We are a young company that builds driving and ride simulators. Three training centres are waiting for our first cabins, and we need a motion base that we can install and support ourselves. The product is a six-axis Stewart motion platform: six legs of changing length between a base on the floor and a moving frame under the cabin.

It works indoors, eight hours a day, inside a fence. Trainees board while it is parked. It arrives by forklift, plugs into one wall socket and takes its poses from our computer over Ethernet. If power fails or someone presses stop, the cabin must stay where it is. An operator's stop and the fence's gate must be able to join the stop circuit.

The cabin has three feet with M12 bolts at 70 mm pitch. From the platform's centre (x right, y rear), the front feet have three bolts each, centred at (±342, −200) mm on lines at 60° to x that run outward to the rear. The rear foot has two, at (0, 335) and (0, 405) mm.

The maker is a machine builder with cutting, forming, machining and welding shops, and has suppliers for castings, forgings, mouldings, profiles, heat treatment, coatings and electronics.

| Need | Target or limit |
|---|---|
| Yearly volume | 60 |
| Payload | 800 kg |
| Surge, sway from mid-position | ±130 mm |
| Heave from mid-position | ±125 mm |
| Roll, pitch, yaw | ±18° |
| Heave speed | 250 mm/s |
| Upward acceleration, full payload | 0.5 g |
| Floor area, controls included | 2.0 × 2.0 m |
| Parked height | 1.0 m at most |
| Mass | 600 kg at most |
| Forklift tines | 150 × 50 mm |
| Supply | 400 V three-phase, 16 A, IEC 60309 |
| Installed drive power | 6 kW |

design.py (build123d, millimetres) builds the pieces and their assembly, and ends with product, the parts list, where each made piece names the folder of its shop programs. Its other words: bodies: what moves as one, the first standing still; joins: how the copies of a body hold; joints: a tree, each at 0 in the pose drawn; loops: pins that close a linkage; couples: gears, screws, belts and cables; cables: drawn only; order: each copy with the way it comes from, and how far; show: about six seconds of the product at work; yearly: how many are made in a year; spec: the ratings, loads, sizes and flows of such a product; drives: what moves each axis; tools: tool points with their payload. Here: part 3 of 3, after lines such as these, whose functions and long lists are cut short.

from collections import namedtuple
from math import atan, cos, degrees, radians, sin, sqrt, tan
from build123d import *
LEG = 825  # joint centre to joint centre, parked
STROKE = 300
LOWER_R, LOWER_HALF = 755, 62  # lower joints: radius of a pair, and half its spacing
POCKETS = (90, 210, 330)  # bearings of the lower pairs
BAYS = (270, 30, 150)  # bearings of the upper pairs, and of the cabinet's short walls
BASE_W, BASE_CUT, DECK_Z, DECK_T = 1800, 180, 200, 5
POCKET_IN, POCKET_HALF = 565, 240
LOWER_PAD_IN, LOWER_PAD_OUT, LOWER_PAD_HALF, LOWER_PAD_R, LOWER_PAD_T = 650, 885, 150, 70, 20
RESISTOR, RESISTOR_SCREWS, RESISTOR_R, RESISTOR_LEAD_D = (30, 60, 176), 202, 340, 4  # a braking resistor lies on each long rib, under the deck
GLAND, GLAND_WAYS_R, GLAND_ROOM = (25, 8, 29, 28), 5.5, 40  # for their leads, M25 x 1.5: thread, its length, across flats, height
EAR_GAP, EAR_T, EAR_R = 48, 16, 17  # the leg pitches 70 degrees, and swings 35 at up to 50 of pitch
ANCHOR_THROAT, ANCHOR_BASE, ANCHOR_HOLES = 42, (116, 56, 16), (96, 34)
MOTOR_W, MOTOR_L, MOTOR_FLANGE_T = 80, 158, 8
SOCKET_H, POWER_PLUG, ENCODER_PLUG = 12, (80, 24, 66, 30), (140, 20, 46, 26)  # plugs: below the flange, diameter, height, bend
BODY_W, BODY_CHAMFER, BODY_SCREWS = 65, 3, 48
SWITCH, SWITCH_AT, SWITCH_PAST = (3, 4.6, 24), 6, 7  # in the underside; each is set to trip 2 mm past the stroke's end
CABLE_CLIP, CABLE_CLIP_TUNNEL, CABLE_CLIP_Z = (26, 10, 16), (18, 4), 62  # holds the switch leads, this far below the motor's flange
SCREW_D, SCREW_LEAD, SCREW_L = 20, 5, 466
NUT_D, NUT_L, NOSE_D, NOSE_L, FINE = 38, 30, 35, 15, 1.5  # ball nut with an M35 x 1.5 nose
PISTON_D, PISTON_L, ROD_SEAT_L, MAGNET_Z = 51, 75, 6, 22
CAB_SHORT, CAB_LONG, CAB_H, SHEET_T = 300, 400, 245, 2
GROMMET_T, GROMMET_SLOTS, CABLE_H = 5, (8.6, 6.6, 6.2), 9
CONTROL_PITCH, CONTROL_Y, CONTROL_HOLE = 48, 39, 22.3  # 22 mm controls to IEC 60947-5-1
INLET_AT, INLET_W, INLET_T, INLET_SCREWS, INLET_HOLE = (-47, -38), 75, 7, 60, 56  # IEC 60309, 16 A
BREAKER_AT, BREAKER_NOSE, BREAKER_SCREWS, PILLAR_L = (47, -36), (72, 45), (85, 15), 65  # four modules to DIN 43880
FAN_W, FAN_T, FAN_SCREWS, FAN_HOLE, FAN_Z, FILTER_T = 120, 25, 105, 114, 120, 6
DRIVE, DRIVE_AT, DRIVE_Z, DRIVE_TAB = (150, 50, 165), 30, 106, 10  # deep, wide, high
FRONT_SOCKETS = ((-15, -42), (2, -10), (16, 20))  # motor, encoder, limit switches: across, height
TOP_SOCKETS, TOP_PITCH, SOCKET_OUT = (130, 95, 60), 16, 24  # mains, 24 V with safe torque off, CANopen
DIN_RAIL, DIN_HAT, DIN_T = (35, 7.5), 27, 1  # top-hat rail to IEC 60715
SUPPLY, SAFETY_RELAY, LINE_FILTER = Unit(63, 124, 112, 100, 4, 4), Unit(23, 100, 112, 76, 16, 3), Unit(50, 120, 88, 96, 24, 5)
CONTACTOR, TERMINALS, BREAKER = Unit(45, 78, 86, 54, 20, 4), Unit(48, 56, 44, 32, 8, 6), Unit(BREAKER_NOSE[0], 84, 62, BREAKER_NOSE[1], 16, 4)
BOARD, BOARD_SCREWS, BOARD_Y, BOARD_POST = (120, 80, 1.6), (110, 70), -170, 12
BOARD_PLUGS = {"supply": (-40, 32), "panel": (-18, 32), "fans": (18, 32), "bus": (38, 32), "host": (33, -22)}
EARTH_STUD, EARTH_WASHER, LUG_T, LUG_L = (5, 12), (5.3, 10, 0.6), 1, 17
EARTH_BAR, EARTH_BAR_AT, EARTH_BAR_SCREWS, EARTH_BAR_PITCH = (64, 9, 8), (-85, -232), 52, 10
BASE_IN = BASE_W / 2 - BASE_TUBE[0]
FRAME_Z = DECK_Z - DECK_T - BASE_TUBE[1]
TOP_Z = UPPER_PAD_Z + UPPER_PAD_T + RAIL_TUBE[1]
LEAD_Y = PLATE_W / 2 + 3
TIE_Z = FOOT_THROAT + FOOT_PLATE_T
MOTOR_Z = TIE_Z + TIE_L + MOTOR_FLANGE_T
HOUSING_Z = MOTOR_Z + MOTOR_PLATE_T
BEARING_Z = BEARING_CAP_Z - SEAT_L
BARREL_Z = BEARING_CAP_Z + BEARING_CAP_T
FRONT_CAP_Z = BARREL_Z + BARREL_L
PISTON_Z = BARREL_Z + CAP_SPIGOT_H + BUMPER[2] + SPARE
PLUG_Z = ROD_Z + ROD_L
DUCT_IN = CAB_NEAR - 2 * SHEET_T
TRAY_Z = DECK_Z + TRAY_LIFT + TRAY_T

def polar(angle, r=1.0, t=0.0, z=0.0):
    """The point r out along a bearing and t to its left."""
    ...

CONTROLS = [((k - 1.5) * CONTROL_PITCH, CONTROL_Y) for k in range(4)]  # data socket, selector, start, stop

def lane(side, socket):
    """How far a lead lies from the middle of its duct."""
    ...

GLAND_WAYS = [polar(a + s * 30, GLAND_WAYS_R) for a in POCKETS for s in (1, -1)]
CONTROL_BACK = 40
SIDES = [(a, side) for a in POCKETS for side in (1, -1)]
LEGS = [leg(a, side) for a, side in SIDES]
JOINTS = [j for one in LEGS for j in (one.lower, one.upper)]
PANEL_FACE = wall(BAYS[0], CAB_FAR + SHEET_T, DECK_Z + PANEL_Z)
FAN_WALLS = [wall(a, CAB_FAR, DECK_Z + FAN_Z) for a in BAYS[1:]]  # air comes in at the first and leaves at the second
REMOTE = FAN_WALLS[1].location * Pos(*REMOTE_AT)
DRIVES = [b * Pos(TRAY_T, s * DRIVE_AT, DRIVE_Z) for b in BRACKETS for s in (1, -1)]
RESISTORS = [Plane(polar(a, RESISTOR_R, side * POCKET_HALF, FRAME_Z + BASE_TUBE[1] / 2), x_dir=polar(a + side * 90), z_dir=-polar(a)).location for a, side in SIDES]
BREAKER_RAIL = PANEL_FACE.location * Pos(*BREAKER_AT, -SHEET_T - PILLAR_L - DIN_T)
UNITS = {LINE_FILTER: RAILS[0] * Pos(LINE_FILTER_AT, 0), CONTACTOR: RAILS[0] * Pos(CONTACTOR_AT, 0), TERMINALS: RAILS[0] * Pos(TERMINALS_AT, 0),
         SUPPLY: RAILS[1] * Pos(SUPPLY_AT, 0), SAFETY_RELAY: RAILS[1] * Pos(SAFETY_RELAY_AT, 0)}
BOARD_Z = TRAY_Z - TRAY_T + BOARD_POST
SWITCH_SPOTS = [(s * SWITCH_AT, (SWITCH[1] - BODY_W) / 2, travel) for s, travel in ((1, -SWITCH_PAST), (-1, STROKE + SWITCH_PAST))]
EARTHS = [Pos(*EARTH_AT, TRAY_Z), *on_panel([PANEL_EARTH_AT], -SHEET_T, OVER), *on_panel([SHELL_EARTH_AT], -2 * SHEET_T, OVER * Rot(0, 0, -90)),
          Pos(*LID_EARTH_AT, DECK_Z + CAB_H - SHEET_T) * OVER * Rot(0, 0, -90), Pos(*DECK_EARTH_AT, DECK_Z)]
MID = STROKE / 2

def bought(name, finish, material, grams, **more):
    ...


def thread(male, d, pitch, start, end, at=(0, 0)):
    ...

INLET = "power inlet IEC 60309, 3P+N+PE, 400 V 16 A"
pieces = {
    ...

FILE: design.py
    "Wiper": bought("rod wiper seal 40x48x5, polyurethane", "#1f3f7a plastic", "TPU", 4),
    "Thrust bearing": bought("needle thrust bearing AXK1528 with two races, 15x28x4", "steel", "steel", 11),
    "Swivel bush": bought("PTFE-lined wrapped bush 15x17x20", "bronze", "bronze", 8),
    "Limit switch": bought("reed limit switch for a 4 mm C-slot, drop-in, with clamp screw, 24 V", "black plastic", "PA6", 3),
    "Cable clip": bought("self-adhesive flat cable clip 26x16, for 105 C", "black plastic", "PA6", 3),
    "Grease nipple": bought("grease nipple DIN 71412 M6", "zinc steel", "steel", 3, threads=[thread(True, 6, 1, -5, 0)]),
    "Duct spacer": bought("spacer sleeve 5.3x10x20", "zinc steel", "steel", 9),
    "Plate spacer": bought("spacer sleeve 5.3x12x3", "zinc steel", "steel", 2),
    "Data socket": bought("RJ45 Ethernet panel feed-through socket", "aluminium", "zinc", 35),
    "Mode selector": bought("selector switch 22 mm, two positions, 24 V", "black plastic", "PA6", 30, threads=[thread(True, 22, 1, -14, 0)]),
    "Start button": bought("illuminated push button switch 22 mm, 24 V", "#12a583 plastic", "PA6", 28, threads=[thread(True, 22, 1, -14, 0)]),
    "Emergency stop button": bought("emergency stop switch 22 mm, 40 mm head, two break contacts", "#e0384f plastic", "PA6", 45, threads=[thread(True, 22, 1, -14, 0)]),
    "Remote stop socket": bought("M12 socket, keyed, 8 poles, 24 V 2 A, for a 22 mm panel hole", "black plastic", "PA6", 30, threads=[thread(True, 22, 1, -14, 0)]),
    "Control nut": bought("panel nut M22x1", "black plastic", "PA6", 2, threads=[thread(False, 22, 1, -5, 0)]),
    "Power inlet": bought(INLET, "#e8e6e0 plastic", "PA6", 130),
    "Inlet shroud": bought(INLET, "#e0385c plastic", "PA6", 40),
    "Rail pillar": bought("hexagon pillar M4x65, tapped at both ends", "zinc steel", "steel", 19, threads=[thread(False, 4, 0.7, -10, 0), thread(False, 4, 0.7, -PILLAR_L, 10 - PILLAR_L)]),
    "Breaker rail": bought("top-hat rail 35x7.5, 100 long", "zinc steel", "steel", 36),
    "Mounting rail": bought("top-hat rail 35x7.5, 180 long", "zinc steel", "steel", 66),
    "Main breaker": bought("circuit breaker and main switch, 4 poles, 400 V C16 A", "#efefea plastic", "PA6", 460),
    "Fan": bought("fan 120x120x25, 24 V 4 W", "black plastic", "PA6", 160),
    "Fan filter": bought("fan guard 120 with filter mat", "black plastic", "ABS", 60),
    "Servo drive": bought("servo drive 230 V 1 kW, 6 A, 18 A peak, CANopen, safe torque off, brake output", "#3a3d42 plastic", "PC", 1300),
    "Braking resistor": bought("braking resistor 50 ohm 300 W, closed aluminium case, with silicone lead", "aluminium", "aluminium", 620),
    "Cable gland": bought("cable gland M25x1.5 with an insert for six 4 mm leads", "nickel", "brass", 55, threads=[thread(True, GLAND[0], FINE, -GLAND[1], 0)]),
    "Line filter": bought("mains filter 3P+N, 400 V 16 A", "zinc steel", "steel", 900),
    "Contactor": bought("contactor 3 poles, 400 V 18 A, 24 V coil, mirror contact", "#d8d8d4 plastic", "PA6", 480),
    "Terminal block": bought("terminal block L1 L2 L3 N PE, 4 mm2, 32 A", "#9a9c9e plastic", "PA6", 120),
    "Power supply": bought("power supply 230 V to 24 V 10 A, 240 W", "aluminium", "aluminium", 1000),
    "Safety relay": bought("safety relay, two channels, 24 V, with delayed contacts", "#e6c419 plastic", "PA6", 190),
    "Toothed washer": bought("toothed lock washer DIN 6798 A 5.3", "zinc steel", "steel", 0.3),
    "Earth lug": bought("ring terminal M5 for 2.5 mm2 earth wire", "tin", "copper", 2),
    "Earth bar": bought("brass earth terminal bar, four ways, 6 mm2", "brass", "brass", 34),
}


def names(piece, first, count=None):
    """Copies of a piece: 1 to first, or count of them from the first-th set (which counts from 0)."""
    return [f"{piece}-{k + 1}" for k in (range(first) if count is None else range(first * count, (first + 1) * count))]


def welds(a, b, *pairs):
    return [[f"{a}-{i}", f"{b}-{j}", "weld"] for i, j in pairs]


def put(what, way=None, travel=40, **more):
    return {"put": [what] if isinstance(what, str) else what, **({} if way is None else {"from": list(way), "travel": travel}), **more}


def one_by_one(what, way, travel):
    return [put(n, way, travel) for n in what]


UP, DOWN, FRONT = Vector(0, 0, 1), Vector(0, 0, -1), Vector(0, -1, 0)
PAIR, RING = ((1, 1), (2, 2)), [(k + 1, (k + d) % 4 + 1) for k in range(4) for d in (0, 3)]
BASE_TUBES = [*names("Base rim", 4), *names("Base corner", 4), *names("Rear rib", 2), *names("Side rib", 2), *names("Front rib", 2), *names("Inner rib", 3), *names("Outer rib", 2)]
TOP_PIECES = [*names("Top rim", 4), *names("Top corner", 4), "Cross beam-1", "Spine-1", *names("Front rail", 2), *names("Rear rail", 2), *names("Side rail", 2),
              *names("Inner rung", 3), *names("Outer rung", 2), *names("Bay rib", 3), *names("Payload plate", 2), "Rear plate-1"]

INSERTS = {"Cabinet plate-1": [*names("Board post", 6), "Earth stud-1"], "Control panel-1": [*names("Socket nut", 2), *names("Inlet nut", 4), "Earth stud-2"],
           "Cabinet front-1": [*names("Panel nut", 4), "Lid nut-2", "Lid nut-3", "Earth stud-3"], "Cabinet rear-1": ["Lid nut-1"], "Cabinet lid-1": ["Earth stud-4"]}

# All welds are MIG fillets or butt seams; the deck is stitched, and the cabinet's two corners are TIG welded.
# Each tube's seam stays open for 10 mm underneath, so that air leaves it in the coating oven.
joins = [
    *welds("Base rim", "Base corner", *RING), *welds("Rear rib", "Base rim", (1, 3), (2, 3)), *welds("Side rib", "Base rim", (1, 2), (2, 4)),
    *welds("Side rib", "Rear rib", *PAIR), *welds("Front rib", "Front rib", (1, 2)), *welds("Front rib", "Base corner", (1, 1), (2, 4)),
    *welds("Inner rib", "Rear rib", (1, 1), (1, 2)), *welds("Inner rib", "Side rib", (3, 1), (2, 2)), *welds("Inner rib", "Front rib", (3, 1), (2, 2)),
    *welds("Outer rib", "Front rib", *PAIR), *welds("Outer rib", "Base rim", (1, 2), (2, 4)),
    *[["Deck-1", n, "weld"] for n in BASE_TUBES],
    *welds("Corner foot", "Base rim", *[(c, r) for r, c in RING]), *welds("Middle foot", "Base rim", (1, 1), (2, 2), (3, 4)), *welds("Middle foot", "Inner rib", (4, 1)),
    *welds("Lower pad", "Base rim", (1, 3)), *welds("Lower pad", "Outer rib", (2, 2), (3, 1)),
    *welds("Gusset", "Lower pad", *[(k + 1, k // 2 + 1) for k in range(6)]), *welds("Gusset", "Base rim", (1, 3), (2, 3)), *welds("Gusset", "Outer rib", (3, 2), (4, 2), (5, 1), (6, 1)),
    *welds("Top rim", "Top corner", *RING), *welds("Cross beam", "Top rim", (1, 2), (1, 4)), *welds("Spine", "Cross beam", (1, 1)),
    *welds("Front rail", "Top rim", (1, 1), (2, 1)), *welds("Front rail", "Cross beam", (1, 1), (2, 1)),
    *welds("Rear rail", "Spine", (1, 1), (2, 1)), *welds("Rear rail", "Top corner", (1, 2), (2, 3)),
    *welds("Side rail", "Cross beam", (1, 1), (2, 1)), *welds("Side rail", "Top rim", (1, 2), (2, 4)),
    *[w for piece in ("Inner rung", "Upper pad") for w in (*welds(piece, "Front rail", (1, 1), (1, 2)), *welds(piece, "Rear rail", (2, 1), (3, 2)), *welds(piece, "Side rail", (2, 1), (3, 2)))],
    *welds("Upper pad", "Inner rung", *PAIR, (3, 3)), *welds("Outer rung", "Rear rail", *PAIR), *welds("Outer rung", "Top rim", (1, 2), (2, 4)),
    *welds("Bay rib", "Inner rung", *PAIR, (3, 3)), *welds("Bay rib", "Top rim", (1, 1)), *welds("Bay rib", "Outer rung", (2, 1), (3, 2)),
    *welds("Payload plate", "Front rail", *PAIR), *welds("Payload plate", "Top rim", (1, 2), (2, 4)), *welds("Payload plate", "Cross beam", (1, 1), (2, 1)),
    *welds("Rear plate", "Top rim", (1, 3)), *welds("Rear plate", "Rear rail", (1, 1), (1, 2)),
    *welds("Cabinet front", "Cabinet rear", (1, 1)),
    *[[grommet, duct, "glue"] for grommet, duct in zip(names("Cable grommet", 3), names("Cable duct", 3))],
    ["Nameplate-1", "Deck-1", "glue"], ["Maker plate-1", "Deck-1", "glue"], *[[n, "Control panel-1", "glue"] for n in names("Legend plate", 6)],
    *[[n, sheet, "press"] for sheet, inserts in INSERTS.items() for n in inserts], ["Main breaker-1", "Breaker rail-1", "snap"],
    *[[n + "-1", "Mounting rail-1", "snap"] for n in ("Line filter", "Contactor", "Terminal block")], *[[n + "-1", "Mounting rail-2", "snap"] for n in ("Power supply", "Safety relay")],
]


def bond(n, way):
    """Lug, toothed washer and nut on earth stud n."""
    return one_by_one([f"{piece}-{n}" for piece in ("Earth lug", "Toothed washer", "Earth nut")], way, 20)


PANEL_STEPS = [
    put("Control panel-1"), put(names("Socket nut", 2) + names("Inlet nut", 4), -FRONT), put("Earth stud-2", FRONT), *bond(2, -FRONT),
    put(names("Legend plate", 6), FRONT), put(["Data socket-1", "Mode selector-1", "Start button-1", "Emergency stop button-1"], FRONT, 60),
    put(names("Control nut", 3), -FRONT, 50), put(["Power inlet-1", "Inlet shroud-1"], FRONT, 50), put(names("Socket screw", 2) + names("Inlet screw", 4), FRONT),
    put(names("Rail pillar", 4), -FRONT), put(names("Pillar screw", 4), FRONT),
    {"group": "breaker", "steps": [put("Breaker rail-1"), put("Main breaker-1", FRONT)]}, put("@breaker", -FRONT, 80), put(names("Pillar screw", 1, 4), -FRONT),
]
PLATE_STEPS = [
    put("Cabinet plate-1"), put(INSERTS["Cabinet plate-1"], DOWN),
    *[step for k, a in enumerate(POCKETS) for step in (
        put(f"Drive bracket-{k + 1}", UP, 220), put(names("Bracket screw", k, 2), UP), put(names("Servo drive", k, 2), polar(a), 60), put(names("Drive screw", k, 4), polar(a), 200))],
    put(names("Mounting rail", 2), UP), put(names("Rail screw", 4), UP), put([n + "-1" for n in ("Line filter", "Contactor", "Terminal block", "Power supply", "Safety relay")], UP),
    put("Controller board-1", UP), put(names("Board screw", 6), UP), *bond(1, UP), put("Earth bar-1", UP), put(names("Bar screw", 2), UP),
]
SHELL_STEPS = [
    put("Cabinet front-1"), put(names("Panel nut", 4), -FRONT), put("Earth stud-3", FRONT), put(["Lid nut-2", "Lid nut-3"], DOWN),
    {"group": "rear walls", "steps": [put("Cabinet rear-1"), put("Lid nut-1", DOWN)]}, put("@rear walls", -FRONT, 60), *bond(3, -FRONT),
    *[step for k, a in enumerate(BAYS[1:]) for step in (put(f"Fan-{k + 1}", -polar(a)), put(f"Fan filter-{k + 1}", polar(a)), put(names("Fan screw", k, 4), polar(a), 60),
                                                      put(names("Fan nut", k, 4), -polar(a)))],
    put("Remote stop socket-1", polar(BAYS[2]), 60), put("Control nut-4", -polar(BAYS[2]), 50),
]
# Each resistor lies with heat paste on a bare seat, so that the base cools and earths it.
RESISTOR_STEPS = [put(what, path=[list(polar(a - side * 90, 40)), list(polar(a, -100)), [0, 0, -DECK_Z]])
                  for k, (a, side) in enumerate(SIDES) for what in (f"Braking resistor-{k + 1}", names("Resistor screw", k, 2))]
order = [
    put(BASE_TUBES[0]), *one_by_one(BASE_TUBES[1:], UP, 100), put(names("Lower pad", 3), DOWN), put(names("Gusset", 6), UP, 100),
    put(names("Corner foot", 4) + names("Middle foot", 4), DOWN), put("Deck-1", UP), put(["Nameplate-1", "Maker plate-1"], UP), *RESISTOR_STEPS, put("Cable gland-1", UP),
    put(names("Plate spacer", 6) + names("Duct spacer", 6), UP), {"group": "switchgear", "steps": PLATE_STEPS}, put("@switchgear", UP), put(names("Plate screw", 6), UP),
    *one_by_one(["Earth lug-5", "Toothed washer-5", "Earth screw-1"], UP, 20),
    put(names("Cable grommet", 3), UP), put(names("Cable duct", 3), UP), put(names("Duct screw", 6), UP), {"group": "shell", "steps": SHELL_STEPS}, put("@shell", UP, 260), put(names("Cabinet screw", 6), UP),
    {"group": "panel", "steps": PANEL_STEPS}, put("@panel", FRONT, 100), put(names("Panel screw", 4), FRONT),
    {"group": "lid", "steps": [put("Cabinet lid-1"), put("Earth stud-4", UP), *bond(4, DOWN)]}, put("@lid", UP), put(names("Lid screw", 3), UP),
]
bodies = {"base": ["Deck-1"], "platform": [*TOP_PIECES, *names("Upper pad", 3), *names("Frame bolt", 24), "Bay cover-1", *names("Cover screw", 2)]}
joints, loops, couples, drives = [], [], [], []


def hinge(name, on, moves, at, axis, **more):
    return {"name": name, "type": "hinge", "on": on, "moves": moves, "at": list(at), "axis": list(axis), **more}


def add_universal(j, fork, anchor_body, cross_body, fork_body):
    """Bodies and press fits of joint j, and the steps that build it on the leg's fork."""
    joint, anchor, block, long_pin = JOINTS[j], f"Anchor fork-{j + 1}", f"Cross block-{j + 1}", f"Long pin-{j + 1}"
    pins, washers, cups = names("Short pin", j, 2), names("Thrust washer", j, 4), names("Needle cup", j, 4)
    bodies[cross_body] = [block, long_pin, *pins, *washers]
    bodies[anchor_body] += [anchor, *cups[:2]]
    bodies[fork_body] += [fork, *cups[2:]]
    joins.extend([[n, block, "press"] for n in (long_pin, *pins)] + [[n, anchor, "press"] for n in cups[:2]] + [[n, fork, "press"] for n in cups[2:]])
    pitch, swing, away = joint.anchor.x_dir, joint.fork.x_dir, -joint.anchor.z_dir
    return [{"group": f"cross {j + 1}", "steps": [put(block), *[put(w, way) for w, way in zip(washers, (pitch, -pitch, swing, -swing))]]},
            put(f"@cross {j + 1}", joint.fork.z_dir), put(long_pin, swing, 80), put(cups[2], swing), put(cups[3], -swing),
            put(anchor, away, 70), put(pins[0], pitch), put(pins[1], -pitch), put(cups[0], pitch), put(cups[1], -pitch)]


# A leg's screws and bolts, its tie rods, ball nut, rod, rod plug and swivel pin take medium thread lock; the bearing nut locks itself.
# Base bolts go in from below while the base stands on trestles; in service an L-key reaches them from the side.
# To change a leg, the top frame is propped, and the leg's eight bolts, two plugs and two switches are undone.
def add_leg(k):
    one, n = LEGS[k], k + 1
    x, y, z = one.frame.x_dir, one.frame.y_dir, one.frame.z_dir
    c = lambda piece: f"{piece}-{n}"
    four, two = (lambda piece: names(piece, k, 4)), (lambda piece: names(piece, k, 2))
    cylinder, spindle, rod, fork = (f"{b} {n}" for b in ("cylinder", "spindle", "rod", "rod fork"))
    bodies[cylinder] = [*map(c, ("Servo motor", "Power plug", "Encoder plug", "Motor plate", "Bearing housing", "Bearing shim", "Bearing cap", "Barrel", "Grease nipple", "Front cap", "Rod bush", "Wiper", "Cable clip")),
                        *four("Foot screw"), *four("Tie rod"), *four("Body screw"), *four("Cap screw"), *two("Bearing outer ring"), *two("Bumper"), *two("Limit switch")]
    # The tip guide floats between screw and rod, and one race of each thrust bearing stays with the rod
    bodies[spindle] = [*map(c, ("Ball screw", "Motor shaft", "Coupling", "Drive key", "Locknut", "Tip guide", "Tip clip")), *two("Bearing inner ring")]
    bodies[rod] = [*map(c, ("Rod", "Ball nut", "Piston", "Wear band", "Magnet", "Nut set screw", "Rod plug", "Swivel bush")), *two("Guide key")]
    bodies[fork] = [c("Swivel pin"), *two("Thrust bearing")]
    joins.extend([
        [c("Coupling"), c("Motor shaft"), "clamp"], [c("Coupling"), c("Ball screw"), "clamp"],
        [c("Rod bush"), c("Front cap"), "press"], [c("Wiper"), c("Front cap"), "press"], [c("Swivel bush"), c("Rod plug"), "press"], [c("Magnet"), c("Piston"), "glue"],
        [two("Bumper")[0], c("Bearing cap"), "glue"], [two("Bumper")[1], c("Front cap"), "glue"], [c("Cable clip"), c("Servo motor"), "glue"],
        *[[s, c("Barrel"), "clamp"] for s in two("Limit switch")]])
    order.extend([{"group": f"leg {n}", "steps": [
        put(c("Bearing housing")), *[put(list(rings), z) for rings in zip(two("Bearing outer ring"), two("Bearing inner ring"))],
        put(c("Bearing shim"), z), put(c("Bearing cap"), z), put(two("Bumper")[0], z), put([c("Ball screw"), c("Ball nut")], z, 100), put(c("Locknut"), -z, 60),
        put(c("Drive key"), path=[list(y * 6), list(z * -60)]), put(c("Coupling"), -z, 60),
        put(c("Piston"), z, 400), put(c("Nut set screw"), y), put(c("Magnet"), -y), put(c("Wear band"), in_place="wound"), put(two("Guide key")[0], x), put(two("Guide key")[1], -x),
        put(c("Tip guide"), z), put(c("Tip clip"), y), put(c("Rod"), z, 340), put(c("Barrel"), z, 460), put(c("Motor plate"), -z), put(four("Body screw"), -z, 130),
        {"group": f"front cap {n}", "steps": [put(c("Front cap")), put(c("Rod bush"), -z), put(c("Wiper"), z), put(two("Bumper")[1], -z)]}, put(f"@front cap {n}", z, 60),
        put(four("Cap screw"), z),
        {"group": f"swivel {n}", "steps": [put(c("Rod plug")), put(c("Swivel bush"), -z), put(two("Thrust bearing")[0], -z), put(c("Swivel pin"), -z, 60),
                                           put(two("Thrust bearing")[1], z), put(c("Rod fork"), z)]}, put(f"@swivel {n}", z),
        put([c("Servo motor"), c("Motor shaft")], -z), put(four("Tie rod"), -z, 180), put(c("Foot fork"), -z), put(four("Foot screw"), -z),
        put([c("Power plug"), c("Encoder plug"), c("Grease nipple")], y), put([*two("Limit switch"), c("Cable clip")], -y),
        *add_universal(2 * k, c("Foot fork"), "base", f"lower cross {n}", cylinder), *add_universal(2 * k + 1, c("Rod fork"), "platform", f"upper cross {n}", fork),
    ]}, put(f"@leg {n}", UP, 160), put(four("Base bolt"), DOWN)])
    foot, head = one.lower.anchor.origin, one.upper.anchor.origin
    # Pitch and swing follow the slides, so they list no range. They don't turn all round: the forks meet past 35 degrees of swing, and sooner at a steep pitch
    joints.extend([
        hinge(f"lower pitch {n}", "base", f"lower cross {n}", foot, one.lower.anchor.x_dir),
        hinge(f"lower swing {n}", f"lower cross {n}", cylinder, foot, y),
        {"name": f"leg {n}", "type": "slide", "on": cylinder, "moves": rod, "at": list(foot + z * FRONT_CAP_Z), "axis": list(z), "range": [0, STROKE],
         "after": {f"leg {other}": MID for other in range(1, 7) if other != n}},
        hinge(f"screw {n}", cylinder, spindle, foot + z * BEARING_Z, z),
        hinge(f"rod spin {n}", rod, fork, foot + z * PLUG_Z, z),
        hinge(f"upper swing {n}", fork, f"upper cross {n}", head, one.upper.fork.x_dir)])
    if k == 0:
        joints.append(hinge("upper pitch 1", "upper cross 1", "platform", head, one.upper.anchor.x_dir))
    else:
        for s in (1, -1):  # a pin in each ear of the anchor fork
            loops.append({"between": [f"upper cross {n}", "platform"], "at": list(head + one.upper.anchor.x_dir * s * (EAR_GAP + EAR_T) / 2), "axis": list(one.upper.anchor.x_dir)})
    couples.append({"follows": f"screw {n}", "drive": f"leg {n}", "ratio": -360 / SCREW_LEAD, "between": [c("Ball screw"), c("Ball nut")], "unit": True})
    # 3.18 N m on a 5 mm lead at 90% gives 3.6 kN, and 3000 rpm gives 250 mm/s; motor and drive give three times that force at peak.
    drives.append({"joint": f"leg {n}", "by": [c("Servo motor"), c("Motor shaft")], "rated": 3600, "peak": 10800, "speed": 250, "brake": True})


for k in range(6):
    add_leg(k)
# A jig holds the six legs while the top frame comes down on their pilots.
order += [{"group": "top frame", "steps": [put(TOP_PIECES[0]), *one_by_one(TOP_PIECES[1:], UP, 80), put(names("Upper pad", 3), DOWN)]},
          put("@top frame", UP, 100), put(names("Frame bolt", 24), UP, 80), put("Bay cover-1", UP), put(names("Cover screw", 2), UP)]


# ---- Wiring
# 400 V 3P+N+PE, 16 A: inlet, breaker, filter, contactor and terminal block in 2.5 mm2 wire; from there 230 V on 3G1.5 to each drive, two drives a phase.
# Earth: inlet to the stud on the cabinet plate, on to the terminal block and the filter, and to power supply, drives and motors in their cables; from the bar on that plate, a wire each to shell, lid, panel and deck.
# 24 V 10 A: from the power supply (fed behind the filter) to the safety relay, the controller (1 A with both fans and the start lamp) and the drives (6 x 1 A with brakes).
# Motor n: drive n, 6 A rated and 18 A peak, on 4G1.5 with the brake's pair; the drive's brake output releases the brake.
# Encoder n: drive n, shielded pairs. Limit switches: inputs of drive n. Braking resistor n: the link terminals of drive n, through the gland in the deck.
# Stop button: both channels of the safety relay, which drops the contactor and each drive's safe-torque-off input, so that the brakes close.
# Remote stop socket: pins 1-2 and 3-4 lie in series with those two channels, for the operator's stop and the fence's gate; 5-6 reset the relay from outside. Unplugged, nothing runs.
# Start button: resets the safety relay; its lamp, the selector and the relay's signal contact go to the controller. Host: Ethernet from the data socket. Drives: CANopen in a chain.
BEND = 4  # bend radius, in cable diameters
LOFT_Z = DECK_Z + CAB_H - 13  # wires cross the cabinet just under the lid
WIRE_D, EARTH_COLOUR, POLES = 3.6, "#9ac43a", ("#6b4226", "#1a1a1a", "#8a8a8a", "#2a5cc8")

def cable(d, corners, moving=0, body="base", colour="black"):
    """A cable round the given corners; the first few of them move with a body."""
    ways = [(b - a).normalized() for a, b in zip(corners, corners[1:])]
    through = [(0, corners[0], ways[0])]
    for k, (corner, arrive, leave) in enumerate(zip(corners[1:], ways, ways[1:]), 1):
        half = radians(arrive.get_angle(leave)) / 2
        if half > 0.01:
            setback, middle = BEND * d * tan(half), corner + (leave - arrive).normalized() * BEND * d * (1 / cos(half) - 1)
            through += [(k, corner - arrive * setback, arrive), *[(k, middle, (arrive + leave).normalized())] * (half > 0.45), (k, corner + leave * setback, leave)]
    through.append((len(ways), corners[-1], ways[-1]))
    return {"d": d, "finish": f"{colour} rubber", "through": [[body if k < moving else "base", list(p), list(way)] for k, p, way in through]}


def at(place, *point):
    return (place * Pos(*point)).position


def level(point, z):
    return Vector(point.X, point.Y, z)


def flight(d, start, end, z=LOFT_Z, before=(), colour="#8a8c90"):
    """Up from one terminal, across, and down onto another."""
    return cable(d, [*before, start, level(start, z), level(end, z), end], colour=colour)


def terminal(unit, pole, row):
    return at(UNITS[unit], ((pole + 0.5) / unit.poles - 0.5) * unit.wide, row * (unit.deep + unit.nose) / 4, DIN_RAIL[1] + unit.high - unit.nose_h)


def drive_top(k, socket, side=0):
    return at(DRIVES[k], TOP_SOCKETS[socket], side * TOP_PITCH / 2, DRIVE[2] / 2 + 5)


def board_plug(name, shift=0):
    return Vector(BOARD_PLUGS[name][0] + shift, BOARD_Y + BOARD_PLUGS[name][1], BOARD_Z + BOARD[2])


def lug_end(k, beyond=0):
    return at(EARTHS[k], LUG_L + beyond, 0, LUG_T + 2)


def from_panel(d, point, back, end, z=LOFT_Z, colour="#8a8c90"):
    """Out of the back of a part on the panel, and on to a terminal."""
    start = at(PANEL_FACE.location, *point, -back)
    return flight(d, start - FRONT * (BEND * d + 12), end, z, [start], colour)


def leg_cables(k):
    (bearing, side), body = SIDES[k], f"cylinder {k + 1}"
    on_leg, in_pocket = (lambda *p: at(LEGS[k].frame.location, *p)), (lambda *p: polar(bearing, *p))
    duct_z, floor_z = DECK_Z + CABLE_H, FRAME_Z + ANCHOR_BASE[2] + 8

    def to_drive(socket, shift=0):
        across, height = FRONT_SOCKETS[socket]
        end, aside = at(DRIVES[k], DRIVE[0] + SOCKET_OUT / 2, across + shift, height), lane(side, socket) + shift
        return [in_pocket(POCKET_IN + 32, aside, duct_z), in_pocket(DUCT_IN - 4, aside, duct_z), level(end, duct_z), end]

    found = []
    for socket, (d, (below, _, height, bend), run, aside) in enumerate(((9, POWER_PLUG, 60, 5), (7, ENCODER_PLUG, 28, 15))):
        y, z = MOTOR_W / 2 + SOCKET_H + height, MOTOR_Z - below - bend - 18
        loop = [on_leg(0, y, z), on_leg(0, y, z - run), in_pocket(BASE_IN - 12 - 12 * socket, side * aside, floor_z), in_pocket(LOWER_R - 65, side * aside, floor_z)]
        found.append(cable(d, loop + to_drive(socket), 2, body))
    for (x, y, travel), shift in zip(SWITCH_SPOTS, (2, -2)):
        beside = [(y, PISTON_Z + MAGNET_Z + travel - SWITCH[2] / 2), (y, BARREL_Z + 12), (-BODY_W / 2 - 3, BARREL_Z + 1), (-BODY_W / 2 - 3, HOUSING_Z + 30),
                  (-LEAD_Y, HOUSING_Z + 6), (-LEAD_Y, MOTOR_Z - CABLE_CLIP_Z - CABLE_CLIP[2]), (-LEAD_Y - 12, TIE_Z + 20)]  # below the clip they hang free
        slack = in_pocket(LOWER_PAD_IN, side * LOWER_HALF + 2 * shift, floor_z + 12)
        found.append(cable(2.6, [*[on_leg(x, *p) for p in beside], slack, *to_drive(2, shift)], len(beside) - 1, body))
    return found


def resistor_lead(k):
    """Under the deck to the gland, up between the brackets, and down onto its drive."""
    start, bend = (at(RESISTORS[k], -RESISTOR[0] / 2, -SIDES[k][1] * RESISTOR[1] / 4, RESISTOR[2] / 2 + out) for out in (0, 40))
    return flight(RESISTOR_LEAD_D, level(GLAND_WAYS[k], start.Z), at(DRIVES[k], 30, 0, DRIVE[2] / 2), before=[start, bend], colour="white")


def mains_wires():
    found = []
    for pole, colour in enumerate(POLES):
        pin = at(PANEL_FACE.location, *(Vector(INLET_AT) + polar(342 + 72 * pole, 13)))
        feed, out = (at(BREAKER_RAIL, (pole - 1.5) * BREAKER.wide / 4, s * BREAKER.deep / 2, 32) for s in (-1, 1))
        behind, low, high = pin - FRONT * (50 + 4 * pole), feed.Z - 16, out.Z + 16
        found.append(cable(WIRE_D, [pin - FRONT * 30, behind, level(behind, low), level(feed, low), feed], colour=colour))
        found.append(flight(WIRE_D, level(out, high) - FRONT * 70, terminal(LINE_FILTER, pole, 1), LOFT_Z - 8, [out, level(out, high)], colour))
        chain = [(LINE_FILTER, CONTACTOR), (CONTACTOR, TERMINALS)] if pole < 3 else [(LINE_FILTER, TERMINALS)]
        found += [flight(WIRE_D, terminal(a, pole, -1 if a is LINE_FILTER else 1), terminal(b, pole, -1), TRAY_Z + 116 + 4 * pole, colour=colour) for a, b in chain]
    pin, lug = at(PANEL_FACE.location, *(Vector(INLET_AT) + polar(270, 13))), lug_end(0)
    turn = lug + Vector(18, 0)
    found.append(cable(WIRE_D, [pin - FRONT * 30, Vector(pin.X, lug.Y, pin.Z), level(turn, pin.Z), turn, lug], colour=EARTH_COLOUR))
    found.append(flight(WIRE_D, terminal(TERMINALS, 4, -1), terminal(LINE_FILTER, 4, 1), LOFT_Z - 40, colour=EARTH_COLOUR))
    return found + [flight(WIRE_D, turn + Vector(8, 0), terminal(TERMINALS, 5, -1), LOFT_Z - 14, [lug], EARTH_COLOUR)]


def earth_bonds():
    """From the lugs on shell, lid, panel and deck down onto the bar; the lid's wire has a loop, so that it can be laid aside."""
    ways = [Vector(EARTH_BAR_AT[0] + (k - 1.5) * EARTH_BAR_PITCH, EARTH_BAR_AT[1], TRAY_Z + EARTH_BAR[2]) for k in range(4)]
    front, back = lug_end(3, 58), lug_end(3, -52)
    routes = [[lug_end(2), lug_end(2, 28)], [lug_end(3), front, front - UP * 40, back - UP * 40, back - UP * 80],
              [lug_end(1), lug_end(1, 28)], [lug_end(4), lug_end(4, 18), lug_end(4, 18) + UP * 36]]
    return [cable(WIRE_D, [*route, level(way, route[-1].Z), way], colour=EARTH_COLOUR) for route, way in zip(routes, ways)]


SAFE_CHAIN, BUS_CHAIN = (3, 2, 5, 4, 1, 0), (5, 4, 1, 0, 3, 2)
cables = [
    *[c for k in range(6) for c in leg_cables(k)], *mains_wires(), *earth_bonds(),
    *[flight(7, terminal(TERMINALS, k, 1), drive_top(k, 0), colour="black") for k in range(6)],
    *[resistor_lead(k) for k in range(6)],
    flight(7, terminal(LINE_FILTER, 4, -1), terminal(SUPPLY, 0, -1), colour="black"),
    flight(4, terminal(SUPPLY, 0, 1), terminal(SAFETY_RELAY, 0, 1), TRAY_Z + 140), flight(4, terminal(SUPPLY, 2, 1), board_plug("supply"), LOFT_Z - 8),
    flight(4, terminal(SAFETY_RELAY, 0, -1), terminal(CONTACTOR, 3, -1), LOFT_Z - 8), flight(3, terminal(SAFETY_RELAY, 1, 1), board_plug("panel", -6), LOFT_Z - 14),
    flight(5, terminal(SAFETY_RELAY, 2, 1), drive_top(SAFE_CHAIN[0], 1, -1)),
    *[flight(5, drive_top(a, 1, 1), drive_top(b, 1, -1), LOFT_Z - 8) for a, b in zip(SAFE_CHAIN, SAFE_CHAIN[1:])],
    flight(3.4, board_plug("bus"), drive_top(BUS_CHAIN[0], 2, -1), LOFT_Z - 8, colour="#6a3d9a"),
    *[flight(5, drive_top(a, 2, 1), drive_top(b, 2, -1), LOFT_Z - 8, colour="#6a3d9a") for a, b in zip(BUS_CHAIN, BUS_CHAIN[1:])],
    from_panel(5, CONTROLS[3], CONTROL_BACK, terminal(SAFETY_RELAY, 1, -1)), from_panel(3, (CONTROLS[2][0] + 4, CONTROL_Y), CONTROL_BACK, terminal(SAFETY_RELAY, 2, -1)),
    flight(5, at(REMOTE, 0, 0, -CONTROL_BACK - 32), terminal(SAFETY_RELAY, 1, -1), LOFT_Z - 14, [at(REMOTE, 0, 0, -CONTROL_BACK)]),
    from_panel(3, (CONTROLS[2][0] - 4, CONTROL_Y), CONTROL_BACK, board_plug("panel", 6), LOFT_Z - 40),
    *[from_panel(2, (CONTROLS[1][0] + 2 * s, CONTROL_Y), CONTROL_BACK, board_plug("panel", s), LOFT_Z - 40) for s in (-2, 2)],
    from_panel(5, CONTROLS[0], 26, board_plug("host"), LOFT_Z - 26, "#2a5cc8"),
    *[flight(2, at(w.location, 40 + pole, 54, -SHEET_T - FAN_T - 24), board_plug("fans", s + pole), LOFT_Z - 4, [at(w.location, 40 + pole, 54, -SHEET_T - FAN_T)], colour)
      for w, s in zip(FAN_WALLS, (4, -4)) for pole, colour in ((-2, "#c0281e"), (2, "black"))],
]


def pose(surge=0, sway=0, heave=0, roll=0, pitch=0, yaw=0):
    """The six strokes that put the top frame in a pose, counted from the parked one."""
    move = Pos(sway, surge, TOP_Z + heave) * Rot(pitch, roll, yaw) * Pos(0, 0, -TOP_Z)
    return {f"leg {k + 1}": round(((move * one.upper.anchor.location).position - one.frame.origin).length - LEG, 1) for k, one in enumerate(LEGS)}


# One motion at a time from mid-stroke: surge and sway 150 mm, heave 140 mm, and roll, pitch and yaw 20 degrees, each way.
# Where they add up, the controller keeps each joint's angles and each leg's force within their limits. It runs inside a fence.
NEUTRAL = 195  # heave at mid-stroke
product = {
    "name": "Six-axis Stewart motion platform robot, 800 kg",
    "yearly": 60,
    "pieces": pieces, "bodies": bodies, "joins": joins, "joints": joints, "loops": loops, "couples": couples, "drives": drives, "cables": cables, "order": order,
    "tools": [{"on": "Spine-1", "at": [0, 0, TOP_Z], "payload_kg": 800}],  # the payload is bolted to the three tapped plates round this point
    "show": [{"move": pose(**p), "seconds": s} for s, p in (
        (1.2, dict(heave=340)), (1.0, dict(heave=NEUTRAL, pitch=15, surge=40)), (1.0, dict(heave=NEUTRAL, roll=15, sway=-40)), (1.0, dict(heave=NEUTRAL, yaw=20)),
        (1.0, dict(heave=NEUTRAL, sway=110, surge=-100)), (1.0, dict()))],
    "spec": {"grams": 500000, "volts": 400, "watts": 6000, "size": [BASE_W, BASE_W, round(TOP_Z)]},
}
